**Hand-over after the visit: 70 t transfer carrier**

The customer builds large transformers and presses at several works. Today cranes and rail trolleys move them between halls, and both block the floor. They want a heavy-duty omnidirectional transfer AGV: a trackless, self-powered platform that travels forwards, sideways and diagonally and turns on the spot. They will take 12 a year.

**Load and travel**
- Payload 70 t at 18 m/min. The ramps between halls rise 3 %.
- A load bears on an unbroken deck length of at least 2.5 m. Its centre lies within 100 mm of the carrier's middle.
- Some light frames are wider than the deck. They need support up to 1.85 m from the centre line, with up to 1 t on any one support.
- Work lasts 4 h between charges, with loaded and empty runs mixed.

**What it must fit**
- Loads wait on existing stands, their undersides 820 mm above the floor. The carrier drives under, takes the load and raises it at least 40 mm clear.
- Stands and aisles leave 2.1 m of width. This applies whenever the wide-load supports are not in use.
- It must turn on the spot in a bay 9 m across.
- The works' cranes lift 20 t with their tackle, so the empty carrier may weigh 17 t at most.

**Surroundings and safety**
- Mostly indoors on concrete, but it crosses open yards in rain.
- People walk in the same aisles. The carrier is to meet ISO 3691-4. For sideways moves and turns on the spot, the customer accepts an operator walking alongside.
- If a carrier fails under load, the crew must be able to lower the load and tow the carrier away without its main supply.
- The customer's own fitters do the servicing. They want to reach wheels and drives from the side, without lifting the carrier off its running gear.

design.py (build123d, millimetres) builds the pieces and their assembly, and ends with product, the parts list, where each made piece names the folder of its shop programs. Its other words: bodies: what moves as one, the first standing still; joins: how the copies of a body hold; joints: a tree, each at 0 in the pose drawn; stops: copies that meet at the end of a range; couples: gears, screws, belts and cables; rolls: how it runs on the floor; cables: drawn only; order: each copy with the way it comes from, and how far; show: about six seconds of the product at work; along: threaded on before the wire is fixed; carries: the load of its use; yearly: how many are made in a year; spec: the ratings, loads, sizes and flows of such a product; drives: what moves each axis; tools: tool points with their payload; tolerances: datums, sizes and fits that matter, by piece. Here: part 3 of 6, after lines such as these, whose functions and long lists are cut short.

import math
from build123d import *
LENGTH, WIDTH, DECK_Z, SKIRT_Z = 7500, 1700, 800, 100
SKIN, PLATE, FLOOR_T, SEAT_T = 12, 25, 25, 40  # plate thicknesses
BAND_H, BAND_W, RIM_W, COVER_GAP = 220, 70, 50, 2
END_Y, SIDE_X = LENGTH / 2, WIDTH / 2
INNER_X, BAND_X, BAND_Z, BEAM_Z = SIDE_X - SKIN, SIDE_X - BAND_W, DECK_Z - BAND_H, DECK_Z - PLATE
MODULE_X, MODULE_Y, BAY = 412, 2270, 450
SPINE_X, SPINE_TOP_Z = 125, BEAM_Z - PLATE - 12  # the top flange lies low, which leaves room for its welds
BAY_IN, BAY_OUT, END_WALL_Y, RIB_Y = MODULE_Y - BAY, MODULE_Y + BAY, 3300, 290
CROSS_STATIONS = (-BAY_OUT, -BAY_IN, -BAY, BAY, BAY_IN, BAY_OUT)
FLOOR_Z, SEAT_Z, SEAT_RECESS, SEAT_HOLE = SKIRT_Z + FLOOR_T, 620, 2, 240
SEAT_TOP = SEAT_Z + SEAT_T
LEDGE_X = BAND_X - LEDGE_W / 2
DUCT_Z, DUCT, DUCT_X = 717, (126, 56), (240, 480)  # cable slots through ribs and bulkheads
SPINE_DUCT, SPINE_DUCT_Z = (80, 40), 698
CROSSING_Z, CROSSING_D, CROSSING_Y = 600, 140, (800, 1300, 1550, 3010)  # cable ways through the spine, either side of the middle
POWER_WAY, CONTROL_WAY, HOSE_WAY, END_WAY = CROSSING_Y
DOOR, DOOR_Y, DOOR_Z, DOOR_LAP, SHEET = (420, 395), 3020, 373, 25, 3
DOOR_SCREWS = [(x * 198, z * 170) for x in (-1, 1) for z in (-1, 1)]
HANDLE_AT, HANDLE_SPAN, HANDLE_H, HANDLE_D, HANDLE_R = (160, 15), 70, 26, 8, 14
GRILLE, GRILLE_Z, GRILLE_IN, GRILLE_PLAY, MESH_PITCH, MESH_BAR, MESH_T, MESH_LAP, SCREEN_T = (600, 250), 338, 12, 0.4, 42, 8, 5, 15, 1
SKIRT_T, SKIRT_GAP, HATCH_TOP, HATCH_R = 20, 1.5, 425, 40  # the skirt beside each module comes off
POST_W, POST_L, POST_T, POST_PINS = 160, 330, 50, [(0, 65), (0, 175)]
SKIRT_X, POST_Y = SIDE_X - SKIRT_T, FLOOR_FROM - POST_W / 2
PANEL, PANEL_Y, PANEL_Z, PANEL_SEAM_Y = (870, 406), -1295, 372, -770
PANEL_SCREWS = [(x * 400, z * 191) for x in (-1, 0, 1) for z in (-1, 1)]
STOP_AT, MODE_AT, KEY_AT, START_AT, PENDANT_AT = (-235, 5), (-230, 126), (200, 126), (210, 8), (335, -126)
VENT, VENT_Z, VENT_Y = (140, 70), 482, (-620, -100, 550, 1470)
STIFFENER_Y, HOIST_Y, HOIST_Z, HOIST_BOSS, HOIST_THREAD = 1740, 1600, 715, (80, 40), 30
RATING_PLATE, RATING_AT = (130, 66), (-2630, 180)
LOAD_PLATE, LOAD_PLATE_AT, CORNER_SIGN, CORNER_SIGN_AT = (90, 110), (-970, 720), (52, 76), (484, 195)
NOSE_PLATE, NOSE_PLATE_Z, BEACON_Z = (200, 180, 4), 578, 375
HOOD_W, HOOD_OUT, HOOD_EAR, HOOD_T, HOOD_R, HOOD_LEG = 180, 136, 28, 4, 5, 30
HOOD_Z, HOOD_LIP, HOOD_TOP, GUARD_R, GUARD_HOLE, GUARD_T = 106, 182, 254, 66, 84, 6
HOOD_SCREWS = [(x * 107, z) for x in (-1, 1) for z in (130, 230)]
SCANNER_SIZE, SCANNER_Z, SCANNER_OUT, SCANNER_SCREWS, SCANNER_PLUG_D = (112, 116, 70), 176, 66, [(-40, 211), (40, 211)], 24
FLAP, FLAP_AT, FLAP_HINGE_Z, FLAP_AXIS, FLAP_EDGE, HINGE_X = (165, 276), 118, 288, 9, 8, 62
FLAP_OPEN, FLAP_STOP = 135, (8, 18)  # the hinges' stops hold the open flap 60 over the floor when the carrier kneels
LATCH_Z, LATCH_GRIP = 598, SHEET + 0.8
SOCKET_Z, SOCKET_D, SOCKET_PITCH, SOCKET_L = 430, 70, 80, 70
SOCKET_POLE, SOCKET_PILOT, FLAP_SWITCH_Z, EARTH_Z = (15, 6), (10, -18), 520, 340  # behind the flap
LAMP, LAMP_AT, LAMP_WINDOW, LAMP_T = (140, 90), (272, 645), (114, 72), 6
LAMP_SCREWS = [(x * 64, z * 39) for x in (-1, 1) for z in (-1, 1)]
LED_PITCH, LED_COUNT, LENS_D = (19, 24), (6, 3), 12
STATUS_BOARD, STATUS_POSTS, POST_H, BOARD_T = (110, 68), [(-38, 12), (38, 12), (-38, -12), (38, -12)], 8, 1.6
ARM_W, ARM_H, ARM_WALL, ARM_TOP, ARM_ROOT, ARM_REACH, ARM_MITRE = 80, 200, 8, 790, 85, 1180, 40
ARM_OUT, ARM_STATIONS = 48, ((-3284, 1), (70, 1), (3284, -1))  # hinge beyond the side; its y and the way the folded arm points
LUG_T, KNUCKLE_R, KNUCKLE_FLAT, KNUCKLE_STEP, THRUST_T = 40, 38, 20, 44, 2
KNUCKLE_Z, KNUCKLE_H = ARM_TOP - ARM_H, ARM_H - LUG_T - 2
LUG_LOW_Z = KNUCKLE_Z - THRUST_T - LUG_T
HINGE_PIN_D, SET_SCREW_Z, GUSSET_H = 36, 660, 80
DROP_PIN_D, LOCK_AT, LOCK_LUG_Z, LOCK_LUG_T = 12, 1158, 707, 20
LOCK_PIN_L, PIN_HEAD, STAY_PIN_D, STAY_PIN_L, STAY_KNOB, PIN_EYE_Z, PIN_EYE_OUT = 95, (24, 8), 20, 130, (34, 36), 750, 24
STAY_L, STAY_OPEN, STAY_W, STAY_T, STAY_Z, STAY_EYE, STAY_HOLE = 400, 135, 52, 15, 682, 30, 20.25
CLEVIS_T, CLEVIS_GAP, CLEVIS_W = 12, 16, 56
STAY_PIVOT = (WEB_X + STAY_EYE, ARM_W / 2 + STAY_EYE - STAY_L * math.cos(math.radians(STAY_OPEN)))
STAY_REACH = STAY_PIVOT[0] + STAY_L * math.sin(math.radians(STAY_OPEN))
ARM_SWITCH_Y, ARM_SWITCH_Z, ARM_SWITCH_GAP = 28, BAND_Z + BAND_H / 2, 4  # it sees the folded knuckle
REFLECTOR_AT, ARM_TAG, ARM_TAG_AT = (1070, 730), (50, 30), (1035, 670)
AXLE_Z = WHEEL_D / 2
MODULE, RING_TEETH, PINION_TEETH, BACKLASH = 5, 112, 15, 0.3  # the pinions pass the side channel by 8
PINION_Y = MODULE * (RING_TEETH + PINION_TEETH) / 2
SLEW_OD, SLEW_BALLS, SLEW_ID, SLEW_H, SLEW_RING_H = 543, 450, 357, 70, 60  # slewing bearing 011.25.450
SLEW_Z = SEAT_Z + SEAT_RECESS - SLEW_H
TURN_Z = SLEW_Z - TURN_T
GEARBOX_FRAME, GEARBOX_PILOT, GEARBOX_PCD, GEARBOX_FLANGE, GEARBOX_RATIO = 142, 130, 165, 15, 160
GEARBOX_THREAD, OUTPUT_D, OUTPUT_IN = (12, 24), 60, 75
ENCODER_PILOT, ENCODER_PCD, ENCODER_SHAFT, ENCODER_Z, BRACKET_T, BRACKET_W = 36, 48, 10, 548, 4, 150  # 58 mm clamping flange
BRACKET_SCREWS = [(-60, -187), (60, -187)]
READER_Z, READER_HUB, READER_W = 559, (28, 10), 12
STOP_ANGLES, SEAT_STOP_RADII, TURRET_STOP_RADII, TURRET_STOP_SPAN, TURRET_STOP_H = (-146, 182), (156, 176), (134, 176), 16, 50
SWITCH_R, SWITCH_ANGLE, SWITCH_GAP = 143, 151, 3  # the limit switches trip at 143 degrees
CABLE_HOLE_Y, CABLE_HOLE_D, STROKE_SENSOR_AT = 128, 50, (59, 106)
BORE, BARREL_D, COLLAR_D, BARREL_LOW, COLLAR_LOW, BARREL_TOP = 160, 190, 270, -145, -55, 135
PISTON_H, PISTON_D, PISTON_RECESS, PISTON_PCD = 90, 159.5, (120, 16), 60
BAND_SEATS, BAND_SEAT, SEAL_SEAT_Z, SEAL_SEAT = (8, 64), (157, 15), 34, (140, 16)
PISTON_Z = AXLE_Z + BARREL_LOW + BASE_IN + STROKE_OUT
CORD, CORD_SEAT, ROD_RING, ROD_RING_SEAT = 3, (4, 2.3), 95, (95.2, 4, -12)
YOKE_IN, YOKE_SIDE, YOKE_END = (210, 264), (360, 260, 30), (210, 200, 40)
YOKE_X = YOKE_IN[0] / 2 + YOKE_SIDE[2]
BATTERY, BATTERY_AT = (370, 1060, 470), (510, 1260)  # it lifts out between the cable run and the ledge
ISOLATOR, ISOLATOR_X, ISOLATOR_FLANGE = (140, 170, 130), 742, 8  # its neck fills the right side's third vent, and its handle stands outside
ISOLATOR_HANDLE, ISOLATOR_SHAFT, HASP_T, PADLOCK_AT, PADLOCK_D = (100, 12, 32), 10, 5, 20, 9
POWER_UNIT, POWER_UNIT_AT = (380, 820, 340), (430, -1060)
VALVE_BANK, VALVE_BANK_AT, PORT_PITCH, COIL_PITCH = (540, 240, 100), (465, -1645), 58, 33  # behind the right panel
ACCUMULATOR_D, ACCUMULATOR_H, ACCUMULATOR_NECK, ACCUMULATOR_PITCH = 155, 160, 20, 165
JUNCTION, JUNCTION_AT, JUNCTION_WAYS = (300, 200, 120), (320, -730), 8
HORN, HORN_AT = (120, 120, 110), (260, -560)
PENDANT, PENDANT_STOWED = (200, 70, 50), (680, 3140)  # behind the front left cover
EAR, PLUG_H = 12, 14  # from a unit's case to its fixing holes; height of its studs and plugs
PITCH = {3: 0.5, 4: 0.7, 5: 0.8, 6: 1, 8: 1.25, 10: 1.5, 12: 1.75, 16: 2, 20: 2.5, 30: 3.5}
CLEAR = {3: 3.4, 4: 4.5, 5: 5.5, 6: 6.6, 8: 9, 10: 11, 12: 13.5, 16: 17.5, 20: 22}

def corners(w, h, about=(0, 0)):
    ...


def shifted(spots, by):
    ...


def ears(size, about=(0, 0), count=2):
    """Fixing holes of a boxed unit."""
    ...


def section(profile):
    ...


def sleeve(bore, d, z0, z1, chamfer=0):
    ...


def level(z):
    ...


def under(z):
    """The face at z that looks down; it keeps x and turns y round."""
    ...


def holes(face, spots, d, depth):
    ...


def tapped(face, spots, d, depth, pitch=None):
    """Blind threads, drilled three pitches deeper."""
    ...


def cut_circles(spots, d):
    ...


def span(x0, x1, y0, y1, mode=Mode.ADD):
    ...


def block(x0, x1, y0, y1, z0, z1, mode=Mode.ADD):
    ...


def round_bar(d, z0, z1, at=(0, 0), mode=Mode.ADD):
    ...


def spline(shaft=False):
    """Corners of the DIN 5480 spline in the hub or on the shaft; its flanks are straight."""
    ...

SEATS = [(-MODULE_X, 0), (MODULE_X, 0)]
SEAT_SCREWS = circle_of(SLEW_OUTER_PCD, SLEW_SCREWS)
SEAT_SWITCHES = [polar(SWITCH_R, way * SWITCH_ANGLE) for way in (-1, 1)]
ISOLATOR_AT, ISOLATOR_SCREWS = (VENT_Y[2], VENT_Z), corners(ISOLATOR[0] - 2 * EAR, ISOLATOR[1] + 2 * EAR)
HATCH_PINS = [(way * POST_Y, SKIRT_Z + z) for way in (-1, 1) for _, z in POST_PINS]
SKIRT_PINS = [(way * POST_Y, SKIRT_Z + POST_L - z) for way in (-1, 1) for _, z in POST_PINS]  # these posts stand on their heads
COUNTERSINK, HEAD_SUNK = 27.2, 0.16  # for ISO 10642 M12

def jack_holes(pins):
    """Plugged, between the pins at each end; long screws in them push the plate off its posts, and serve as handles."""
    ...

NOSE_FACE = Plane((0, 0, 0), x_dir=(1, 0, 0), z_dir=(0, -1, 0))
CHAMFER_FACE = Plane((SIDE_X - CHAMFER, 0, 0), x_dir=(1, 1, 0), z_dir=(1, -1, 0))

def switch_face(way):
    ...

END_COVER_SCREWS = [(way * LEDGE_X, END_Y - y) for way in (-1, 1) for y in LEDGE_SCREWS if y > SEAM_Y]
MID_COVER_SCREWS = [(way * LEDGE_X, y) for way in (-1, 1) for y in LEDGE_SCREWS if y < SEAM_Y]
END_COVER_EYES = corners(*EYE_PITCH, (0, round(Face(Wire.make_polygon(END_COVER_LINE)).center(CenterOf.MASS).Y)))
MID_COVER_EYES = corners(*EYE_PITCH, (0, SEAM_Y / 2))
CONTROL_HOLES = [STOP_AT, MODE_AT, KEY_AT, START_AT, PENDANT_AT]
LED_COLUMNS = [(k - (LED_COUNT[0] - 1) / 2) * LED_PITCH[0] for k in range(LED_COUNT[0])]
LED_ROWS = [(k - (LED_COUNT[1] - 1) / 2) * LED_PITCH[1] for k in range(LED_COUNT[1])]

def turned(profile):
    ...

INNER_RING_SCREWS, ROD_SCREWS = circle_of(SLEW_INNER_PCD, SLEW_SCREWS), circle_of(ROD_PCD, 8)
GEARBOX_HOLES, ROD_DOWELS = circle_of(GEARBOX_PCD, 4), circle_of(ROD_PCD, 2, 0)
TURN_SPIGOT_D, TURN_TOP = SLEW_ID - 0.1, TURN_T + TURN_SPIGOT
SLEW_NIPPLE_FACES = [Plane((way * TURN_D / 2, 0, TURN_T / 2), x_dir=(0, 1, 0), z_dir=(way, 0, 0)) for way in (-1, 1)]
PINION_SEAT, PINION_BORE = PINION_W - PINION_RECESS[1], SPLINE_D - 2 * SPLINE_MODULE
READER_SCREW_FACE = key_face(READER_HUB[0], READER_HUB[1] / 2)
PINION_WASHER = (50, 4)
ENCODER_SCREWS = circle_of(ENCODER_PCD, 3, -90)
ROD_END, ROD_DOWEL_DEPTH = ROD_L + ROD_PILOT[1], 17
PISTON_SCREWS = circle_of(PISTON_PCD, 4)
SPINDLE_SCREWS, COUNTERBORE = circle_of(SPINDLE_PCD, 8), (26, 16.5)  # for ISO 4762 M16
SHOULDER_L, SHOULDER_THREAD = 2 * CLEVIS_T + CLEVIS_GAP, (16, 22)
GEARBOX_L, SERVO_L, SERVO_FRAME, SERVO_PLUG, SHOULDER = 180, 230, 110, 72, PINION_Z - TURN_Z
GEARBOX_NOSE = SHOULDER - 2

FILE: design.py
def make_steering_gearmotor():
    """A slew drive. Its nose passes through the turn plate and holds two tapered roller bearings 32012, 80 apart, the upper one 50 under the mesh.
    The teeth's 22 kN, 33 at the peak, put 36 and 54 kN on that bearing, whose static rating is 122."""
    with BuildPart() as unit:
        with BuildSketch():
            RectangleRounded(GEARBOX_FRAME, GEARBOX_FRAME, 16)
            cut_circles(GEARBOX_HOLES, CLEAR[GEARBOX_THREAD[0]])
        extrude(amount=-GEARBOX_FLANGE)
        revolve(section([(0, -GEARBOX_L), (112, -GEARBOX_L, 4), (112, -140), (132, -140, 4), (132, 0), (GEARBOX_PILOT - 0.04, 0), (GEARBOX_PILOT - 0.04, GEARBOX_NOSE, 1), (0, GEARBOX_NOSE)]), Axis.Z)
        with BuildSketch(level(-GEARBOX_L)):
            RectangleRounded(SERVO_FRAME, SERVO_FRAME, 14)
        extrude(amount=-SERVO_L)
        block(-16, 16, -SERVO_PLUG, -SERVO_FRAME / 2, -GEARBOX_L - 120, -GEARBOX_L - 80)  # plug
        round_bar(OUTPUT_D + 0.06, -OUTPUT_IN, GEARBOX_NOSE, mode=Mode.SUBTRACT)
    return unit.part


def make_steering_output():
    top = SHOULDER + PINION_SEAT - 0.5
    with BuildPart() as shaft:
        round_bar(OUTPUT_D, -OUTPUT_IN, SHOULDER)
        with BuildSketch(level(SHOULDER)):
            Polygon(*spline(shaft=True), align=None)
        extrude(amount=top - SHOULDER)
        tapped(level(top), [(0, 0)], 10, 24)
    return shaft.part


def make_encoder_body():
    with BuildPart() as body:
        revolve(section([(0, -52), (58, -52, 2), (58, 0), (ENCODER_PILOT, 0), (ENCODER_PILOT, 10, 0.5), (ENCODER_SHAFT + 0.06, 10), (ENCODER_SHAFT + 0.06, -15), (0, -15)]), Axis.Z)
        round_bar(14, -66, -52)  # M12 plug
        tapped(level(0), ENCODER_SCREWS, 3, 8)
    return body.part


def make_encoder_shaft():
    with BuildPart() as shaft:
        revolve(section(sleeve(0, ENCODER_SHAFT - 0.02, -15, 30, 0.5)), Axis.Z)
        block(ENCODER_SHAFT / 2 - 1, ENCODER_SHAFT, -5, 5, 12, 30, Mode.SUBTRACT)
    return shaft.part


def make_barrel_sensor():
    return turned([(0, 0), (18, 0, 0.5), (18, 58), (12, 58), (12, 68), (0, 68)])


def make_burst_valve():
    with BuildPart() as valve:
        with BuildSketch():
            RegularPolygon(16, 6, major_radius=False)
        extrude(amount=60)
        revolve(section([(0, -14), (22, -14, 1), (22, 60), (28, 60), (28, 100, 3), (0, 100)]), Axis.Z)
        holes(level(100), [(0, 0)], 12, 114)
    return valve.part


def make_breather():
    return turned([(4, -6), (8, -6, 0.5), (8, 0), (12, 0), (12, 11, 1), (4, 11)])


def make_guide_band():
    return turned(sleeve(BAND_SEAT[0], BORE - 0.04, 0.1, BAND_SEAT[1] - 0.1))


def make_piston_seal():
    root, width = SEAL_SEAT
    return turned([(root - 1, 0), (root + 8, 0), (root + 9, 5), (BORE - 8, 0), (BORE + 1.5, 0), (BORE, width), (root, width)])


def make_o_ring(bore):
    with BuildPart() as ring:
        Torus((bore + CORD) / 2, CORD / 2)
    return ring.part


# ================================================================ bought: equipment in the bays
def foot(size, d, count=2, t=5):
    with BuildSketch() as plate:
        RectangleRounded(size[0] + 4 * EAR, size[1], 6)
        cut_circles(ears(size, count=count), CLEAR[d])
    extrude(plate.sketch, t)


def case(size, r=6):
    with BuildSketch() as plan:
        RectangleRounded(*size[:2], r)
    extrude(plan.sketch, size[2])


def make_servo_drive(size):
    with BuildPart() as drive:
        foot(size, 8)
        case(size)
        for k in range(5):  # B+, B-, U, V, W
            round_bar(16, size[2], size[2] + PLUG_H, ((k - 2) * size[0] / 6, -size[1] / 4))
        block(-30, 30, size[1] / 4 - 12, size[1] / 4 + 12, size[2], size[2] + PLUG_H)  # keyed signal plug
        round_bar(18, size[2], size[2] + PLUG_H, (size[0] / 3, size[1] / 4))  # the brake's plug
    return drive.part


def make_control_unit(size):
    with BuildPart() as unit:
        foot(size, 4, t=SHEET + 5)
        case(size)
        for y in (-1, 1):  # plug-in terminal rows
            block(-size[0] * 0.4, size[0] * 0.4, y * size[1] * 0.3 - 7, y * size[1] * 0.3 + 7, size[2], size[2] + PLUG_H)
    return unit.part


def make_power_part(size):
    with BuildPart() as part:
        foot(size, 8)
        case(size)
        for x in (-1, 1):  # studs
            round_bar(22, size[2], size[2] + PLUG_H, (x * size[0] / 4, 0))
    return part.part


JUNCTION_STUDS = {pole: [((k - (JUNCTION_WAYS - 1) / 2) * 36, -pole * JUNCTION[1] / 4) for k in range(JUNCTION_WAYS)] for pole in (1, -1)}
BATTERY_PLUGS = corners(120, BATTERY[1] - 360)


def make_distribution_block():
    with BuildPart() as part:
        foot(JUNCTION, 8)
        case(JUNCTION)
        for spot in JUNCTION_STUDS[1] + JUNCTION_STUDS[-1]:
            round_bar(24, JUNCTION[2], JUNCTION[2] + PLUG_H, spot)
    return part.part


def make_battery():
    with BuildPart() as pack:
        foot(BATTERY, 12, 4, 10)
        case(BATTERY, 15)
        with BuildSketch(level(BATTERY[2] - 30)):
            RectangleRounded(BATTERY[0] + 4, BATTERY[1] + 4, 17)
        extrude(amount=30)
        for spot in [*BATTERY_PLUGS, (0, 0)]:  # keyed plugs for power, charging and the bus
            round_bar(36, BATTERY[2], BATTERY[2] + PLUG_H, spot)
        for y in (-BATTERY[1] / 5, BATTERY[1] / 5):  # lifting eyes
            with BuildSketch(Plane.XZ.offset(y - 6)):
                with Locations((0, BATTERY[2] + 20)):
                    Rectangle(70, 60)
                    Circle(16, mode=Mode.SUBTRACT)
            extrude(amount=12)
    return pack.part


ISOLATOR_STUDS = {(way, pole): (-way * 32, pole * 30 - ISOLATOR[2] / 2) for way in (1, -1) for pole in (1, -1)}  # from the batteries, and on to the carrier
ISOLATOR_FACE = SIDE_X + SHEET - ISOLATOR_X
HANDLE_TOP, PADLOCK_Z = ISOLATOR_FACE + ISOLATOR_HANDLE[2], ISOLATOR_FACE + PADLOCK_AT


def make_isolator():
    """The ear on its neck stops the handle at on and at off, and takes the padlock."""
    beside = ISOLATOR_HANDLE[1] / 2
    with BuildPart() as isolator:
        case((*ISOLATOR[:2], -ISOLATOR[2]))
        case((ISOLATOR[0], ISOLATOR[1] + 4 * EAR, -ISOLATOR_FLANGE))
        holes(level(0), ISOLATOR_SCREWS, CLEAR[8], ISOLATOR_FLANGE)
        with BuildSketch():
            SlotOverall(*[size - 4 for size in VENT])
        extrude(amount=ISOLATOR_FACE)
        holes(level(ISOLATOR_FACE), [(0, 0)], ISOLATOR_SHAFT + 0.06, ISOLATOR_FACE)
        block(beside, beside + HASP_T, beside, PADLOCK_AT + 11, ISOLATOR_FACE, HANDLE_TOP)
        holes(Plane.YZ.offset(beside + HASP_T), [(PADLOCK_AT, PADLOCK_Z)], PADLOCK_D, HASP_T)
        add([Solid.make_cylinder(12, PLUG_H, Plane((x, ISOLATOR[1] / 2, z), z_dir=(0, 1, 0))) for x, z in ISOLATOR_STUDS.values()])
    return isolator.part


def make_isolator_handle():
    """Level when on. A quarter turn clockwise switches off, and brings its hole to the ear's."""
    length, width, _ = ISOLATOR_HANDLE
    with BuildPart() as handle:
        with BuildSketch(level(ISOLATOR_FACE + 2)):
            SlotOverall(length, width)
        extrude(amount=HANDLE_TOP - ISOLATOR_FACE - 2)
        round_bar(ISOLATOR_SHAFT, 0, ISOLATOR_FACE + 2)
        holes(Plane.XZ.offset(width / 2), [(-PADLOCK_AT, PADLOCK_Z)], PADLOCK_D, width)
    return handle.part


def make_power_unit():
    w, length, h = POWER_UNIT
    with BuildPart() as unit:
        foot(POWER_UNIT, 12, 4, 10)
        block(-w / 2, w / 2, -length / 2, 0, 0, h)  # tank
        block(-110, 110, 0, 90, 0, 290)  # pump block
        with BuildSketch(Plane.XZ.offset(-90)):
            with Locations((0, 170)):
                Circle(100)
        extrude(amount=90 - length / 2)  # motor
        block(-50, 50, 200, 300, 260, 310)  # terminal box
        round_bar(70, h, h + 30, (-140, -300))  # filler and breather, by the panel's opening
        round_bar(90, h, h + 60, (-80, -120))  # return filter
    return unit.part


ACCUMULATORS = [((k - 1.5) * ACCUMULATOR_PITCH, -70) for k in range(4)]
PORT_Y, COIL_Y, COIL_D, COIL_H, GAUGE_H = -HOSE_WAY - VALVE_BANK_AT[1], 42, 30, 60, 50
PORTS = [((k - 3) * PORT_PITCH, PORT_Y) for k in range(8)]  # tank, pump and the six cylinders
COILS = [((k - 7.5) * COIL_PITCH, COIL_Y) for k in range(16)]  # 17 W: raise, lower and lock-out for each corner, and two links for each middle cylinder
GAUGES = [(k * ACCUMULATOR_PITCH + way * 14, 0) for k in (-1, 0, 1) for way in (-1, 1)]  # a pressure sensor for each cylinder


def make_valve_bank():
    top = VALVE_BANK[2]
    with BuildPart() as bank:
        foot(VALVE_BANK, 12, 4, 10)
        case(VALVE_BANK)
        for spots, d, height in ((COILS, COIL_D, COIL_H), (GAUGES, 22, GAUGE_H), (PORTS, 24, PLUG_H)):
            for spot in spots:
                round_bar(d, top, top + height, spot)
        for d, z0, z1 in ((16, 0, 80), (56, 80, 95)):  # hand wheel: lowers all six cylinders through their flow regulators
            round_bar(d, top + z0, top + z1, (-4 * PORT_PITCH, PORT_Y))
        tapped(level(top), ACCUMULATORS, 22, 18, 1.5)
    return bank.part


def make_accumulator():
    top = ACCUMULATOR_NECK + ACCUMULATOR_H
    with BuildPart() as accumulator:
        round_bar(ACCUMULATOR_D, ACCUMULATOR_NECK, top)
        fillet(accumulator.edges().filter_by(GeomType.CIRCLE), 72)
        revolve(section([(0, -14), (22, -14, 1), (22, 0), (40, 0), (40, top / 2), (28, top / 2), (28, top + 18, 2), (0, top + 18)]), Axis.Z)
    return accumulator.part


def make_antenna():
    return turned([(0, 0), (50, 0), (50, 12, 3), (14, 12), (8, 40), (8, 140, 2), (0, 140)])


def make_horn():
    with BuildPart() as horn:
        foot(HORN, 8)
        revolve(section([(0, 0), (80, 0), (80, 45), (HORN[0], HORN[2]), (HORN[0] - 8, HORN[2]), (50, 55), (0, 55)]), Axis.Z)
    return horn.part


# ================================================================ bought: fittings on the outside
SCANNER_BACK, SCANNER_TAPS = Plane((0, 0, 0), x_dir=(-1, 0, 0), z_dir=(0, 1, 0)), shifted(SCANNER_SCREWS, (0, -SCANNER_Z))


def make_scanner_body():
    with BuildPart() as body:
        with BuildSketch():
            span(-SCANNER_SIZE[0] / 2, SCANNER_SIZE[0] / 2, -SCANNER_SIZE[1], 0)
        extrude(amount=SCANNER_SIZE[2])
        fillet(body.edges().filter_by(Axis.Z).group_by(Axis.Y)[0], 30)
        tapped(SCANNER_BACK, SCANNER_TAPS, 6, 12)
    return body.part


def make_scanner_window():
    return turned([(0, -60), (78, -60, 3), (82, -48), (96, -8), (96, 0), (0, 0)])


def make_beacon_base():
    return turned([(10, -SKIN), (20, -SKIN), (20, 0), (100, 0), (100, 22, 3), (10, 22)])


def make_beacon_lens():
    return turned([(0, 22), (82, 22), (76, 88, 10), (0, 88)])

def make_lens_row():
    with BuildPart() as row:
        with BuildSketch():
            SlotOverall(LED_COLUMNS[-1] - LED_COLUMNS[0] + 16, 16)
        extrude(amount=-2)
        for x in LED_COLUMNS:
            round_bar(LENS_D, 0, LAMP_T + 1, (x, 0))
    return row.part


def operator_stem():
    return [(0, -20), (22, -20), (22, 0)]


def make_stop_button():
    return turned([*operator_stem(), (30, 0), (30, 22), (50, 22, 2), (50, 36, 6), (0, 36)])


def make_stop_collar():
    return turned([(22.2, 0), (60, 0), (60, 12, 2), (52, 12), (52, 2), (22.2, 2)])


def make_selector():
    with BuildPart() as selector:
        revolve(section([*operator_stem(), (38, 0), (38, 12, 2), (0, 12)]), Axis.Z)
        block(-5, 5, -22, 22, 12, 28)
    return selector.part


def make_start_button():
    return turned([*operator_stem(), (38, 0), (38, 12, 2), (28, 12), (28, 16, 1), (0, 16)])


def make_pendant_socket():
    with BuildPart() as socket:
        case((70, 84, 10))
        revolve(section([*operator_stem(), (46, 0), (46, 18, 2), (0, 18)]), Axis.Z)
    return socket.part


def make_pendant_insert():
    return turned([(22, 0), (34, 0), (34, -8), (28, -8), (28, -48, 2), (0, -48), (0, -22), (22, -22)])


PANEL_PLUG, PANEL_PLUG_IN = (94, 44), (40, 90)  # how far the socket and the plug's hood stand behind the panel


def make_panel_socket():
    with BuildPart() as socket:
        case((PANEL_PLUG[0] + 30, PANEL_PLUG[1] + 30, -4))
        case((*PANEL_PLUG, -PANEL_PLUG_IN[0]))
    return socket.part


def make_panel_plug():
    with BuildPart() as plug:
        with BuildSketch(level(-PANEL_PLUG_IN[0])):
            RectangleRounded(*PANEL_PLUG, 6)
        extrude(amount=PANEL_PLUG_IN[0] - PANEL_PLUG_IN[1])
    return plug.part


def make_pendant():
    """Stowed. Its spiral lead is drawn as a rod beside it."""
    length, width, height = PENDANT
    with BuildPart() as pendant:
        case(PENDANT, 12)
        for k, d in enumerate((36, 24, 24, 24)):  # stop, tow, and steer either way
            round_bar(d, height, height + d / 3, ((k - 1.5) * length / 4.5, 0))
        add(Solid.make_cylinder(20, length, Plane((-length / 2, width / 2 + 18, height / 2), z_dir=(1, 0, 0))))
    return pendant.part


def make_contact_block():
    with BuildPart() as contacts:
        block(-16, 16, -21, 21, -48, 0)
        holes(level(0), [(0, 0)], 22, 22)
    return contacts.part


def make_charging_socket():
    with BuildPart() as socket:
        with BuildSketch():
            RectangleRounded(SOCKET_PITCH + 20, SOCKET_PITCH + 20, 8)
            cut_circles(corners(SOCKET_PITCH, SOCKET_PITCH), CLEAR[6])
        extrude(amount=-6)
        round_bar(SOCKET_D - 2, -SOCKET_L, SKIN - 1)
        holes(level(SKIN - 1), [(way * SOCKET_POLE[0], SOCKET_POLE[1]) for way in (-1, 1)], 18, 40)
        holes(level(SKIN - 1), [(way * SOCKET_PILOT[0], SOCKET_PILOT[1]) for way in (-1, 1)], 12, 30)  # pilot and earth
    return socket.part


def hinge_barrel(d, x0, x1, mode=Mode.ADD):
    add(Solid.make_cylinder(d / 2, x1 - x0, Plane.YZ.offset(x0)), mode=mode)


def make_hinge_fixed():
    with BuildPart() as half:
        block(-20, 20, -20, 0, -FLAP_AXIS, 2.5 - FLAP_AXIS)
        for x0, x1 in ((-20, -10), (10, 20)):
            hinge_barrel(12, x0, x1)
            block(x0, x1, -5, 0, -FLAP_AXIS, 0)
        hinge_barrel(6, -20, 20)
        with BuildSketch(Plane.YZ):  # the stop
            Polygon((-20, -FLAP_AXIS), (-7, -FLAP_AXIS), (-7, 4), *[tuple(Vector(y, 2 * SHEET - FLAP_AXIS).rotate(Axis.Z, FLAP_OPEN))[:2] for y in FLAP_STOP], align=None)
        extrude(amount=20, both=True)
    return half.part


def make_hinge_leaf():
    with BuildPart() as half:
        hinge_barrel(12, -9.9, 9.9)
        block(-9.9, 9.9, 0, 10, SHEET - FLAP_AXIS, 2 * SHEET - FLAP_AXIS)
        block(-20, 20, FLAP_EDGE, 26, SHEET - FLAP_AXIS, 2 * SHEET - FLAP_AXIS)
        hinge_barrel(6.06, -10, 10, Mode.SUBTRACT)
    return half.part


def make_latch_post():
    return turned([(0, -10), (6, -10), (6, 0), (16, 0), (16, LATCH_GRIP), (8, LATCH_GRIP), (8, LATCH_GRIP + 4.1), (14, LATCH_GRIP + 4.1), (14, 11, 1), (0, 11)])


def make_latch_lever():
    with BuildPart() as lever:
        with BuildSketch(level(LATCH_GRIP)):
            RectangleRounded(42, 18, 4)
            with Locations((0, -32)):
                SlotOverall(80, 16, rotation=90)
            cut_circles([(0, 0)], 8.06)
        extrude(amount=4)
        round_bar(14, 7, 20, (0, -62))
    return lever.part


def make_hoist_ring():
    with BuildPart() as ring:
        revolve(section([(0, -36), (HOIST_THREAD, -36, 1), (HOIST_THREAD, 0), (70, 0), (70, 24, 4), (42, 24), (42, 44, 2), (0, 44)]), Axis.Z)
        with Locations((0, -26, 30)):
            Torus(34, 10)
    return ring.part


def make_finger_screen(opening, lap):
    """Keeps fingers from the steered wheels, ISO 13857. Its wires are drawn as a sheet."""
    with BuildPart() as screen:
        with BuildSketch():
            SlotOverall(*[size + lap for size in opening])
        extrude(amount=-SCREEN_T)
    return screen.part


def make_reflector():
    with BuildPart() as reflector:
        case((80, 44, 6), 8)
    return reflector.part


# ================================================================ where the copies lie
# A place is (tags, Location). The tags say which side, end, axle, wheel or arm a copy belongs to.
PIECES, PLACES = {}, {}
S355, S235, C45, CRMO, BRONZE, ALU = "structural steel S355", "mild steel S235", "steel C45", "alloy steel 42CrMo4", "phosphor bronze", "aluminium 6061-T6"
YELLOW, GREY, BLACK = "#e89c2c paint", "#bcc0cc paint", "#26282b paint"
WAYS, AXLES = (1, -1), (-1, 0, 1)
CORNERS = [(side, end) for side in WAYS for end in (-1, 1)]


def made(name, material, finish, places, **more):
    PIECES[name], PLACES[name] = {"folder": name.lower().replace(" ", "_"), "material": material, "finish": finish, **more}, places


def bought(name, what, finish, places, **more):
    PIECES[name], PLACES[name] = {"bought": what, "finish": finish, **more}, places


def screws(name, what, places):
    bought(name, what, "zinc steel", places)


def frame(origin, x, z):
    return Plane(origin, x_dir=x, z_dir=z).location


def on(parents, *locations):
    return [(tags, parent * location) for tags, parent in parents for location in locations]


def over(parents, face, spots):
    return on(parents, *[face.location * Pos(x, y) for x, y in spots])


def lengthwise(x, t, way=1, y=0, z=0):
    """A plate of thickness t that stands along the body, centred on x."""
    return frame((x - way * t / 2, y, z), (0, way, 0), (way, 0, 0))


def crosswise(y, t, side=1, z=0):
    return frame((0, y + side * t / 2, z), (side, 0, 0), (0, -side, 0))


def lying(z, t, side=1, end=1, y=0):
    """A level plate on z; a mirrored one is the same plate turned over."""
    return frame((0, y, z if side * end > 0 else z + t), (side, 0, 0), (0, 0, side * end))


def outward(side, x, y, z):
    return frame((side * x, y, z), (0, side, 0), (side, 0, 0))


def at_corners(place):
    return [({"side": side, "end": end}, place(side, end)) for side, end in CORNERS]


def at_sides(place):
    return [({"side": side}, place(side)) for side in WAYS]


def station(y):
    return {"station": y, **({"end": 1 if y > 0 else -1} if y else {})}


def of_axle(axle):
    return {"axle": axle, **({"end": axle} if axle else {})}


def loom_way(axle):
    """Toward the bay that holds a module's drives."""
    return axle or -1


def on_arms(place):
    return [(tags, hinge * place(tags["hand"])) for tags, hinge in ARMS]


def lining(spots, *names):
    """Places in the holes of the plates named; each knows the copy that it lines."""
    return [({**tags, "in": f"{name}-{k + 1}"}, plate * Pos(*spot)) for name in names for k, (tags, plate) in enumerate(PLACES[name]) for spot in spots]


def threads(face, spots, d, depth, male=False, pitch=None):
    point = lambda x, y, z: [round(v, 3) for v in face.from_local_coords((x, y, z))]
    return [{"male": male, "d": d, "pitch": pitch or PITCH[d], "from": point(x, y, 0), "to": point(x, y, -depth)} for x, y in spots]


CENTRE, FLIP = [(0, 0)], Rot(180, 0, 0)
ENDS = [({"end": -1}, Rot(0, 0, 180)), ({"end": 1}, Location())]
NOSES = [({"end": -1}, Pos(0, -END_Y)), ({"end": 1}, Pos(0, END_Y) * Rot(0, 0, 180))]
FRONTS, CHAMFERS = on(NOSES, NOSE_FACE.location), on(NOSES, CHAMFER_FACE.location)
ARMS = [({"side": side, "arm": k, "hand": side * way}, Pos(side * (SIDE_X + ARM_OUT), y) * Rot(0, 0, 90 - 90 * way)) for side in WAYS for k, (y, way) in enumerate(ARM_STATIONS)]
MODULES = [({"side": side, **of_axle(axle)}, Pos(side * MODULE_X, axle * MODULE_Y)) for side in WAYS for axle in AXLES]
TURRETS, BARRELS = on(MODULES, Pos(0, 0, TURN_Z)), on(MODULES, Pos(0, 0, AXLE_Z))
WHEELS = [({**tags, "wheel": way}, module * outward(way, YOKE_X, 0, AXLE_Z)) for tags, module in MODULES for way in WAYS]
DRIVEN, IDLERS = [place for place in WHEELS if place[0]["axle"]], [place for place in WHEELS if not place[0]["axle"]]
TRUNNIONS = [({**tags, "pin": way}, barrel * frame((0, 0, 0), (-way, 0, 0), (0, way, 0))) for tags, barrel in BARRELS for way in WAYS]
SENSOR_THREAD, NIPPLE_SHANK = threads(level(58), CENTRE, 18, 58, True, 1), threads(Plane.XY, CENTRE, 8, 6, True, 1)
SAFETY_SWITCH, NIPPLE = "inductive safety proximity sensor M18, 24 V, two channels", "grease nipple DIN 71412 M8 x 1"

# ---- frame
made("Spine web", S355, YELLOW, at_corners(lambda side, end: lengthwise(side * (SPINE_X - PLATE / 2), PLATE, end)))
made("Spine top", S355, YELLOW, on(ENDS, Pos(0, 0, SPINE_TOP_Z)))
made("Spine bottom", S355, YELLOW, on(ENDS, Pos(0, 0, SKIRT_Z)))
made("Diaphragm", S355, YELLOW, [(station(y), crosswise(y, PLATE)) for y in (-END_WALL_Y, *CROSS_STATIONS, END_WALL_Y)])
made("Seat plate", S355, YELLOW, [(of_axle(axle), Pos(0, axle * MODULE_Y, SEAT_Z)) for axle in AXLES], threads=[t for c in SEATS for t in threads(level(SEAT_T), shifted(SEAT_SWITCHES, c), 18, SEAT_T, pitch=1)])
made("Seat stop", S355, YELLOW, on(MODULES, Pos(0, 0, SEAT_Z + SEAT_RECESS - SEAT_T)))
made("Electric floor", S355, YELLOW, [({"side": 1, "end": -1}, lying(SKIRT_Z, FLOOR_T))])
made("Hydraulic floor", S355, YELLOW, [({"side": -1, "end": -1}, lying(SKIRT_Z, FLOOR_T, -1))])
made("Battery floor", S355, YELLOW, [({"side": side, "end": 1}, lying(SKIRT_Z, FLOOR_T, side)) for side in WAYS])
made("Isolator plate", S355, YELLOW, [({"side": -1, "station": BAY}, lengthwise(-ISOLATOR_X - SKIN / 2, SKIN))])
made("Drive floor", S355, YELLOW, at_corners(lambda side, end: lying(SKIRT_Z, FLOOR_T, side, end)))
made("Bulkhead", S355, YELLOW, [({"side": side, "axle": round(y / MODULE_Y), **station(y)}, crosswise(y, PLATE, side)) for side in WAYS for y in CROSS_STATIONS])
made("End wall", S355, YELLOW, at_corners(lambda side, end: crosswise(end * END_WALL_Y, PLATE, side)))
made("Seat rib", S355, YELLOW, [({"end": way, **tags, "rib": way}, crosswise(tags["axle"] * MODULE_Y + way * RIB_Y, PLATE, tags["side"])) for way in WAYS for tags, _ in MODULES])
made("Ledge", S355, YELLOW, at_corners(lambda side, end: Pos(side * LEDGE_X, 0, BEAM_Z - PLATE) * Rot(0, 0, 90 - 90 * end)))
for name, end in (("Side channel", -1), ("Rear channel", 1)):
    made(name, S355, YELLOW, [({"side": side, "end": end}, frame((side * BAND_X, 0, BAND_Z + BAND_H / 2), (0, 0, side * end), (0, end, 0))) for side in WAYS])
made("Band stiffener", S355, YELLOW, at_corners(lambda side, end: crosswise(end * STIFFENER_Y, SKIN, side)))
made("End skirt", S355, YELLOW, at_corners(lambda side, end: lengthwise(side * (SIDE_X - SKIN / 2), SKIN, end)))
made("Skirt post", S355, YELLOW, [({"side": side, **station(axle * MODULE_Y + way * BAY)},
                                   outward(side, SKIRT_X - POST_T, axle * MODULE_Y + way * POST_Y, SKIRT_Z + abs(axle) * POST_L) * Rot(0, 0, 180 * axle)) for side in WAYS for axle in AXLES for way in WAYS])
made("Wheel skirt", S355, YELLOW, at_corners(lambda side, end: outward(side, SKIRT_X, end * MODULE_Y, 0)))
made("Wheel hatch", S355, YELLOW, at_sides(lambda side: outward(side, SKIRT_X, 0, 0)))
made("Shear pin", CRMO, YELLOW, over(PLACES["Wheel skirt"], level(SKIRT_T), SKIRT_PINS) + over(PLACES["Wheel hatch"], level(SKIRT_T), HATCH_PINS))
bought("Skirt screw", "ISO10642 M12x70", YELLOW, on(PLACES["Shear pin"], Pos(0, 0, -HEAD_SUNK)))
bought("Jack plug", "ISO4026 M8x16", YELLOW, over(PLACES["Wheel skirt"], level(SKIRT_T), jack_holes(SKIRT_PINS)) + over(PLACES["Wheel hatch"], level(SKIRT_T), jack_holes(HATCH_PINS)))
made("Panel skirt", S355, YELLOW, at_sides(lambda side: lengthwise(side * (SIDE_X - SKIN / 2), SKIN)))
made("Middle skirt", S355, YELLOW, PLACES["Panel skirt"])
made("Grille", S235, YELLOW, at_corners(lambda side, end: outward(side, SIDE_X - GRILLE_IN - MESH_T, end * MODULE_Y, GRILLE_Z)))
MESH = "welded steel wire mesh, 6 mm openings, cut for a {} x {} opening"
bought("Finger screen", MESH.format(*GRILLE), "blackened steel", PLACES["Grille"], material=S235, grams=270)
bought("Vent screen", MESH.format(*VENT), "blackened steel", at_sides(lambda side: outward(side, INNER_X, VENT_Y[1], VENT_Z)), material=S235, grams=22)
made("Nose", S235, YELLOW, on(FRONTS, Pos(0, 0, -SKIN)))
made("Socket corner", S235, YELLOW, [({**tags, "side": -tags["end"]}, nose) for tags, nose in NOSES],
     threads=threads(switch_face(1), CENTRE, 18, SKIN, pitch=1) + threads(CHAMFER_FACE, [(FLAP_AT, FLAP_SWITCH_Z)], 18, SKIN, pitch=1))
made("Plain corner", S235, YELLOW, [({**tags, "side": tags["end"]}, nose) for tags, nose in NOSES], threads=threads(switch_face(-1), CENTRE, 18, SKIN, pitch=1))
made("Nose rim", S355, YELLOW, on(NOSES, Pos(0, 0, DECK_Z - SKIN)))
made("Nose plate", S235, YELLOW, on(FRONTS, Pos(0, NOSE_PLATE_Z)))
made("Hoist boss", S355, YELLOW, at_corners(lambda side, end: outward(side, BAND_X + SKIN, end * HOIST_Y, HOIST_Z)))
made("Hoist rib", S355, YELLOW, at_corners(lambda side, end: crosswise(end * HOIST_Y, PLATE, side)))
bought("Hoist ring", "swivel hoist ring M30, 7.3 t", "zinc steel", on(PLACES["Hoist boss"], Pos(0, 0, HOIST_BOSS[1])), material="steel", threads=threads(Plane.XY, CENTRE, HOIST_THREAD, 36, True))

# ---- rubber in the cable ways
TRIM = "rubber edge trim for {} mm plate, cut to length"
RIB_SLOTS = lining([(DUCT_X[1], DUCT_Z)], "Seat rib")
LOOP_ENDS = [(tags, slot) for tags, slot in RIB_SLOTS if tags["rib"] == loom_way(tags["axle"])]
SLOTS = lining([(x, DUCT_Z) for x in DUCT_X], "Bulkhead", "End wall") + lining([(DUCT_X[0], DUCT_Z)], "Seat rib")
bought("Slot trim", TRIM.format(PLATE), "black rubber", SLOTS, material="rubber NBR")
bought("Spine trim", TRIM.format(PLATE), "black rubber", lining([(0, SPINE_DUCT_Z)], "Diaphragm"), material="rubber NBR")
bought("Crossing trim", TRIM.format(PLATE), "black rubber", lining([(y, CROSSING_Z) for y in CROSSING_Y], "Spine web"), material="rubber NBR")
bought("Seat trim", TRIM.format(SEAT_T - SEAT_RECESS), "black rubber", lining([(*centre, SEAT_RECESS) for centre in SEATS], "Seat plate"), material="rubber NBR")
bought("Cable insert", "split rubber cable entry, ten ways, with strain relief", "black rubber", LOOP_ENDS, material="rubber NBR")

# ---- covers and panels
DOORS = at_corners(lambda side, end: outward(side, SIDE_X, end * DOOR_Y, DOOR_Z))
PANELS = at_sides(lambda side: outward(side, SIDE_X, PANEL_Y, PANEL_Z))
OPERATOR_THREAD = threads(Plane.XY, CENTRE, 22, 20, True, 1)
made("End cover", S355, YELLOW, on(NOSES, Pos(0, 0, BEAM_Z)))
made("Middle cover", S355, YELLOW, on(ENDS, Pos(0, 0, BEAM_Z)))
bought("Deck screw", "ISO10642 M12x45", YELLOW, over(PLACES["End cover"], level(PLATE - HEAD_SUNK), END_COVER_SCREWS) + over(PLACES["Middle cover"], level(PLATE - HEAD_SUNK), MID_COVER_SCREWS))
bought("Eye plug", "ISO4026 M16x20", YELLOW, over(PLACES["End cover"], level(PLATE), END_COVER_EYES) + over(PLACES["Middle cover"], level(PLATE), MID_COVER_EYES))
made("Side cover", S235, GREY, DOORS)
made("Cover handle", S235, GREY, [(tags, door * Pos(-tags["side"] * tags["end"] * HANDLE_AT[0], HANDLE_AT[1], SHEET) * Rot(0, 0, 90)) for tags, door in DOORS])
made("Control panel", S235, GREY, PANELS)
screws("Cover screw", "ISO7380 M6x12", over(DOORS, level(SHEET), DOOR_SCREWS) + over(PANELS, level(SHEET), PANEL_SCREWS))
made("Rating plate", ALU, "aluminium", [({"side": 1, "end": -1}, outward(1, SIDE_X, *RATING_AT))])
made("Load plate", ALU, "aluminium", [({"side": 1, "end": -1}, outward(1, BAND_X + SKIN, *LOAD_PLATE_AT))])
made("Corner sign", ALU, "aluminium", on(CHAMFERS, Pos(*CORNER_SIGN_AT)))
bought("Stop collar", "emergency stop shroud 60 mm", "#f0b020 plastic", over(PANELS, level(SHEET), [STOP_AT]), material="PA6", grams=15)
bought("Emergency stop button", "emergency stop button 22 mm, latching mushroom", "#c01818 plastic", over(PANELS, level(SHEET + 2), [STOP_AT]), material="PA6", grams=60, threads=OPERATOR_THREAD)
bought("Selector switch", "selector switch head 22 mm", "black plastic", over(PANELS, level(SHEET), [MODE_AT, KEY_AT]), material="PA6", grams=40, threads=OPERATOR_THREAD)
bought("Start button", "push button head 22 mm", "#6c7078 plastic", over(PANELS, level(SHEET), [START_AT]), material="PA6", grams=30, threads=OPERATOR_THREAD)
bought("Pendant socket", "panel socket 22 mm with cap, for the wired pendant", "#55504a plastic", over(PANELS, level(SHEET), [PENDANT_AT]), material="PA6", grams=80, threads=OPERATOR_THREAD)
bought("Contact block", "two-channel contact block 24 V 6 A on its ring nut", "black plastic", over(PANELS, Plane.XY, CONTROL_HOLES[:-1]), material="PA6", grams=45, threads=threads(Plane.XY, CENTRE, 22, 22, pitch=1))
bought("Pendant insert", "twelve-pole socket insert 24 V on its ring nut", "black plastic", over(PANELS, Plane.XY, [PENDANT_AT]), material="PA6", grams=35, threads=threads(Plane.XY, CENTRE, 22, 22, pitch=1))
PANEL_CONNECTOR = "keyed 32-pole plug and socket 24 V, with latch, cable clamp and bonded base"
bought("Panel socket", PANEL_CONNECTOR, "#8a8e94 plastic", PANELS, material="PC", grams=130)
bought("Panel plug", PANEL_CONNECTOR, "#8a8e94 plastic", PANELS, material="PC", grams=150)

# ---- nose fittings
SCANNER, BEACON = "safety laser scanner 275 degrees, 24 V 7 W", "amber LED beacon 24 V 5 W"
BUTT_HINGE, LATCH = "weld-on butt hinge 40 mm with a stop at 135 degrees", "turn latch with friction washer"
LAMPS, FLAPS, LATCHES = on(CHAMFERS, Pos(*LAMP_AT)), on(CHAMFERS, Pos(FLAP_AT, FLAP_HINGE_Z, FLAP_AXIS)), on(CHAMFERS, Pos(FLAP_AT, LATCH_Z))
HINGES = [({**tags, "hinge": way}, flap * Pos(way * HINGE_X, 0)) for tags, flap in FLAPS for way in WAYS]
HOODS = on(NOSES, Pos(0, -HOOD_T))
made("Scanner plate", S235, YELLOW, FRONTS)
made("Scanner hood", S235, YELLOW, HOODS)
made("Hood roof", S235, YELLOW, on(HOODS, Pos(0, 0, HOOD_TOP)))
made("Scanner guard", S235, YELLOW, on(HOODS, Pos(0, 0, HOOD_Z - GUARD_T)))
bought("Hood screw", "ISO7380 M6x16", YELLOW, over(FRONTS, level(2 * HOOD_T), HOOD_SCREWS))
bought("Safety scanner", SCANNER, "#e8c020 plastic", on(HOODS, Pos(0, 0, SCANNER_Z)), material="aluminium", grams=950, threads=threads(SCANNER_BACK, SCANNER_TAPS, 6, 12))
bought("Scanner window", SCANNER, "#18141a plastic", on(HOODS, Pos(0, -SCANNER_OUT, SCANNER_Z)), material="PC", grams=200)
screws("Scanner screw", "ISO4762 M6x12", over(FRONTS, under(0), [(x, -z) for x, z in SCANNER_SCREWS]))
bought("Beacon base", BEACON, "black plastic", on(FRONTS, Pos(0, BEACON_Z)), material="PC", grams=150, threads=threads(Plane.XY, CENTRE, 20, SKIN, True, 1.5))
bought("Beacon lens", BEACON, "#c8691c plastic", PLACES["Beacon base"], material="PC", grams=110)
made("Lamp bezel", "PA12", "#1c2420 plastic", LAMPS)
bought("White lens row", "six-way light pipe, 12 mm, opal", "white plastic", on(LAMPS, *[Pos(0, y) for y in LED_ROWS[1:]]), material="PC", grams=10)
bought("Green lens row", "six-way light pipe, 12 mm, green", "#60ff80 plastic", on(LAMPS, Pos(0, LED_ROWS[0])), material="PC", grams=10)
made("Status board", "FR4", "green", on(LAMPS, Pos(0, 0, -POST_H - BOARD_T)))
screws("Status board screw", "TAPPING 2.9x9.5", over(LAMPS, under(-POST_H - BOARD_T), STATUS_POSTS))
bought("Bezel screw", "ISO7380 M4x16", "blackened steel", over(LAMPS, level(LAMP_T), LAMP_SCREWS))
bought("Charging socket", "battery charging socket 80 V 160 A, finger-safe, with pilot and earth contacts", "black plastic", on(CHAMFERS, Pos(FLAP_AT, SOCKET_Z, -SKIN)), material="PA6", grams=450)
screws("Socket screw", "ISO4762 M6x16", over(PLACES["Charging socket"], under(-6), corners(SOCKET_PITCH, SOCKET_PITCH)))
screws("Earth screw", "ISO4762 M6x10", over(CHAMFERS, under(-SKIN), [(FLAP_AT, -EARTH_Z)]))
bought("Flap sensor", SAFETY_SWITCH, "nickel", over(CHAMFERS, under(-2), [(FLAP_AT, -FLAP_SWITCH_Z)]), material="brass", grams=70, threads=SENSOR_THREAD)
made("Charging flap", S235, "#d0d4de paint", on(FLAPS, Pos(0, 0, -FLAP_AXIS)))
bought("Flap hinge", BUTT_HINGE, GREY, HINGES, material=S235)
bought("Flap hinge leaf", BUTT_HINGE, GREY, HINGES, material=S235)
bought("Latch post", LATCH, "stainless steel", LATCHES, material="stainless steel 304", threads=threads(Plane.XY, CENTRE, 6, 10, True))
bought("Latch lever", LATCH, "stainless steel", LATCHES, material="stainless steel 304")

# ---- outriggers
CHEEK_Y = -ARM_W / 2 - SKIN / 2
made("Hinge pad", S355, YELLOW, [({"side": side, "arm": 1}, lengthwise(side * (SIDE_X - PLATE / 2), PLATE, y=ARM_STATIONS[1][0])) for side in WAYS],
     threads=threads(level(PLATE), [(ARM_SWITCH_Y, ARM_SWITCH_Z)], 18, PLATE, pitch=1))
made("Hinge lug", S355, YELLOW, [({**tags, "top": z > LUG_LOW_Z}, place) for z in (LUG_LOW_Z, ARM_TOP - LUG_T) for tags, place in on_arms(lambda hand: lying(z, LUG_T, hand))])
made("Hinge cheek", S355, YELLOW, on_arms(lambda hand: crosswise(CHEEK_Y, SKIN, hand)))
made("Hinge gusset", S355, YELLOW, on_arms(lambda hand: crosswise(0, SKIN, hand, LUG_LOW_Z)))
made("Lock lug", S355, YELLOW, on_arms(lambda hand: lying(LOCK_LUG_Z, LOCK_LUG_T, hand, y=LOCK_AT)))
made("Pin eye", S355, YELLOW, on_arms(lambda hand: Pos(-hand * ARM_OUT / 2, CHEEK_Y - SKIN / 2 - PIN_EYE_OUT, PIN_EYE_Z - SKIN)))
bought("Stay pin", "hardened drop pin 20 x 130 with knob and chain", "zinc steel", on(PLACES["Pin eye"], Pos(0, 0, SKIN)), material=CRMO)
STAYS, CLEVIS_Z = on_arms(lambda hand: Pos(hand * STAY_PIVOT[0], STAY_PIVOT[1], STAY_Z)), (STAY_Z - CLEVIS_T, STAY_Z + CLEVIS_GAP)
made("Stay lug", S355, YELLOW, [({**tags, "swings": way < 0}, hinge * Pos(tags["hand"] * x, y) * lying(z, CLEVIS_T, way * tags["hand"]))
                                for tags, hinge in ARMS for way, (x, y) in ((1, STAY_PIVOT), (-1, (-ARM_W / 2 - STAY_EYE, STAY_REACH))) for z in CLEVIS_Z])
made("Stay", S355, YELLOW, STAYS)
bought("Stay pivot", "shoulder screw ISO 7379, 20 x 40, M16", "blackened steel", on(STAYS, Pos(0, 0, CLEVIS_GAP + CLEVIS_T)), material=CRMO, threads=threads(level(-SHOULDER_L), CENTRE, *SHOULDER_THREAD, True))
screws("Stay nut", "ISO4032 M16", on(STAYS, under(-CLEVIS_T).location))
bought("Arm sensor", SAFETY_SWITCH, "nickel", on_arms(lambda hand: outward(-hand, ARM_W / 2 + ARM_SWITCH_GAP, ARM_SWITCH_Y, ARM_SWITCH_Z)), material="brass", grams=70, threads=SENSOR_THREAD)
made("Outrigger arm", S355, YELLOW, on(ARMS, Pos(0, 0, ARM_TOP - ARM_H / 2)))
made("Knuckle", S355, YELLOW, on(ARMS, Pos(0, 0, KNUCKLE_Z)))
made("Thrust washer", BRONZE, "bronze", on(ARMS, Pos(0, 0, KNUCKLE_Z - THRUST_T)))
made("Hinge pin", C45, "yellow zinc steel", on(ARMS, Pos(0, 0, LUG_LOW_Z)))
screws("Hinge set screw", "ISO4026 M12x20", on_arms(lambda hand: outward(hand, HINGE_PIN_D / 2 - 0.05 + 20, 0, SET_SCREW_Z)))
bought("Lock pin", "hardened drop pin 12 x 95 with chain", "zinc steel", on(ARMS, Pos(0, LOCK_AT, ARM_TOP)), material=CRMO)
bought("Reflector", "self-adhesive reflector 80 x 44", "#a81818 plastic", on_arms(lambda hand: outward(hand, ARM_W / 2, *REFLECTOR_AT)), material="acrylic", grams=20)
made("Arm tag", ALU, "aluminium", on_arms(lambda hand: outward(hand, ARM_W / 2, *ARM_TAG_AT)))

# ---- turrets. The modules' cap screws are 12.9. All their screws go in with medium thread locker, as do the hinges' set screws, the stays' nuts, the latch posts and the arms' and flaps' sensors.
SLEWING = "four-point slewing bearing 011.25.450, sealed, hardened outer gear m5 z112"
GEARMOTOR = "servo gearmotor 76.8 V 1.8 kW, 825 N m at 19 rpm, with planetary slewing gearbox 160:1 for 40 kN across the pinion, encoder and brake"
ENCODER = "absolute multi-turn encoder 58 mm, CANopen Safety, 24 V"
RINGS, GEARMOTORS = on(MODULES, Pos(0, 0, SLEW_Z)), on(TURRETS, Pos(0, PINION_Y))
BRACKETS, ENCODERS = on(TURRETS, Pos(0, 0, -BRACKET_T)), on(MODULES, Pos(0, -PINION_Y, ENCODER_Z))
IN_MESH, READER_MESH = (Rot(0, 0, (toward - 180 / PINION_TEETH) % (360 / PINION_TEETH)) for toward in (270, 90))  # a gap looks at the ring
OUTPUTS, READERS = on(GEARMOTORS, IN_MESH), on(MODULES, Pos(0, -PINION_Y, READER_Z) * READER_MESH)
SWITCH_Z = TURN_Z + TURN_TOP + TURRET_STOP_H + SWITCH_GAP
bought("Slewing ring gear", SLEWING, "blackened steel", RINGS, material=CRMO, grams=33000, threads=threads(level(SLEW_H), SEAT_SCREWS, 16, 38))
bought("Slewing inner ring", SLEWING, "steel", RINGS, material=CRMO, grams=28000)
screws("Seat screw", "ISO4762 M16x70", over(MODULES, level(SEAT_TOP), SEAT_SCREWS))
screws("Inner ring screw", "ISO4762 M16x70", over(RINGS, level(SLEW_RING_H - COUNTERBORE[1]), INNER_RING_SCREWS))
bought("Steering limit switch", "inductive proximity switch M18, flush, 24 V", "nickel", over(MODULES, level(SWITCH_Z), SEAT_SWITCHES), material="brass", grams=70, threads=SENSOR_THREAD)
made("Turn plate", S355, BLACK, TURRETS, threads=threads(level(TURN_TOP), [STROKE_SENSOR_AT], 18, TURN_TOP, pitch=1))
made("Turret stop", S355, BLACK, on(TURRETS, Pos(0, 0, TURN_TOP)))
bought("Ring nipple", NIPPLE, "zinc steel", on(TURRETS, *[face.location for face in SLEW_NIPPLE_FACES]), material="steel", threads=NIPPLE_SHANK)
bought("Motor grommet", "split cable grommet 50 mm, for 13, 8 and 12 mm", "black rubber", on(TURRETS, Pos(0, CABLE_HOLE_Y, TURN_TOP)), material="rubber NBR")
bought("Encoder grommet", "split cable grommet 50 mm, for 13, 8 and 6 mm", "black rubber", on(TURRETS, Rot(0, 0, 180) * Pos(0, CABLE_HOLE_Y, TURN_TOP)), material="rubber NBR")
bought("Stroke sensor", "optical distance sensor M18, 24 V, 4-20 mA", "nickel", over(TURRETS, level(-8), [STROKE_SENSOR_AT]), material="brass", grams=70, threads=SENSOR_THREAD)
bought("Stroke sensor nut", "sensor lock nut M18 x 1", "nickel", over(TURRETS, level(TURN_TOP), [STROKE_SENSOR_AT]), material="brass", threads=threads(level(4), CENTRE, 18, 4, pitch=1))
bought("Limit switch nut", "sensor lock nut M18 x 1", "nickel", over(MODULES, level(SEAT_TOP), SEAT_SWITCHES), material="brass", threads=threads(level(4), CENTRE, 18, 4, pitch=1))
bought("Steering gearmotor", GEARMOTOR, "#d83a18 paint", GEARMOTORS, material="steel", grams=27000)
bought("Steering output shaft", GEARMOTOR, "steel", OUTPUTS, material="steel", grams=3000, threads=threads(level(SHOULDER + PINION_SEAT - 0.5), CENTRE, 10, 24))
screws("Gearmotor screw", "ISO4762 M12x35", over(GEARMOTORS, under(-GEARBOX_FLANGE), GEARBOX_HOLES))
made("Steering pinion", CRMO, "steel", on(OUTPUTS, Pos(0, 0, SHOULDER)))
made("Pinion washer", S235, "zinc steel", on(PLACES["Steering pinion"], Pos(0, 0, PINION_SEAT)))
screws("Pinion screw", "ISO7380 M10x25", on(PLACES["Pinion washer"], Pos(0, 0, PINION_WASHER[1])))
made("Encoder bracket", S235, "zinc steel", BRACKETS)
screws("Bracket screw", "ISO4762 M6x16", over(BRACKETS, under(0), [(x, -y) for x, y in BRACKET_SCREWS]))
bought("Steering encoder", ENCODER, "#2c58a0 paint", ENCODERS, material="aluminium", grams=320, threads=threads(Plane.XY, ENCODER_SCREWS, 3, 8))
bought("Steering encoder shaft", ENCODER, "stainless steel", on(ENCODERS, READER_MESH), material="stainless steel 304", grams=25)
screws("Encoder screw", "ISO4762 M3x10", over(ENCODERS, level(BRACKET_T), ENCODER_SCREWS))
made("Encoder pinion", "acetal (POM)", "white plastic", READERS)
screws("Encoder set screw", "ISO4026 M4x10", on(READERS, READER_SCREW_FACE.location))

# ---- lift cylinders and yokes
PISTONS, RODS, GUIDES = on(MODULES, Pos(0, 0, PISTON_Z)), on(MODULES, Pos(0, 0, PISTON_Z + PISTON_H)), on(BARRELS, Pos(0, 0, BARREL_TOP))
YOKE_Y = YOKE_IN[1] / 2 + YOKE_END[2]
made("Piston rod", CRMO, "chrome", RODS, threads=threads(level(ROD_END), CENTRE, 22, 18, pitch=1.5))
screws("Rod screw", "ISO4762 M16x60", over(TURRETS, level(TURN_TOP), ROD_SCREWS))
bought("Rod dowel", "ISO2338 16x60", "steel", over(TURRETS, level(1 - ROD_DOWEL_DEPTH), ROD_DOWELS))
bought("Hose burst valve", "hose-burst valve with swivel, M22 x 1.5, 250 bar", "zinc steel", on(RODS, Pos(0, 0, ROD_END)), material="steel", threads=threads(Plane.XY, CENTRE, 22, 14, True, 1.5))

made("Piston", C45, "steel", PISTONS)
screws("Piston screw", "ISO4762 M12x80", over(PISTONS, under(PISTON_RECESS[1]), PISTON_SCREWS))
bought("Rod O-ring", "ORING 95x3", "black rubber", on(RODS, Pos(0, 0, ROD_RING_SEAT[2] + ROD_RING_SEAT[1] / 2)), material="rubber NBR")
bought("Guide band", "fabric-reinforced piston guide tape 15 x 1.5, cut to length", "#5a4632 plastic", on(PISTONS, *[Pos(0, 0, z) for z in BAND_SEATS]), material="phenolic laminate", grams=15, flexible=True)
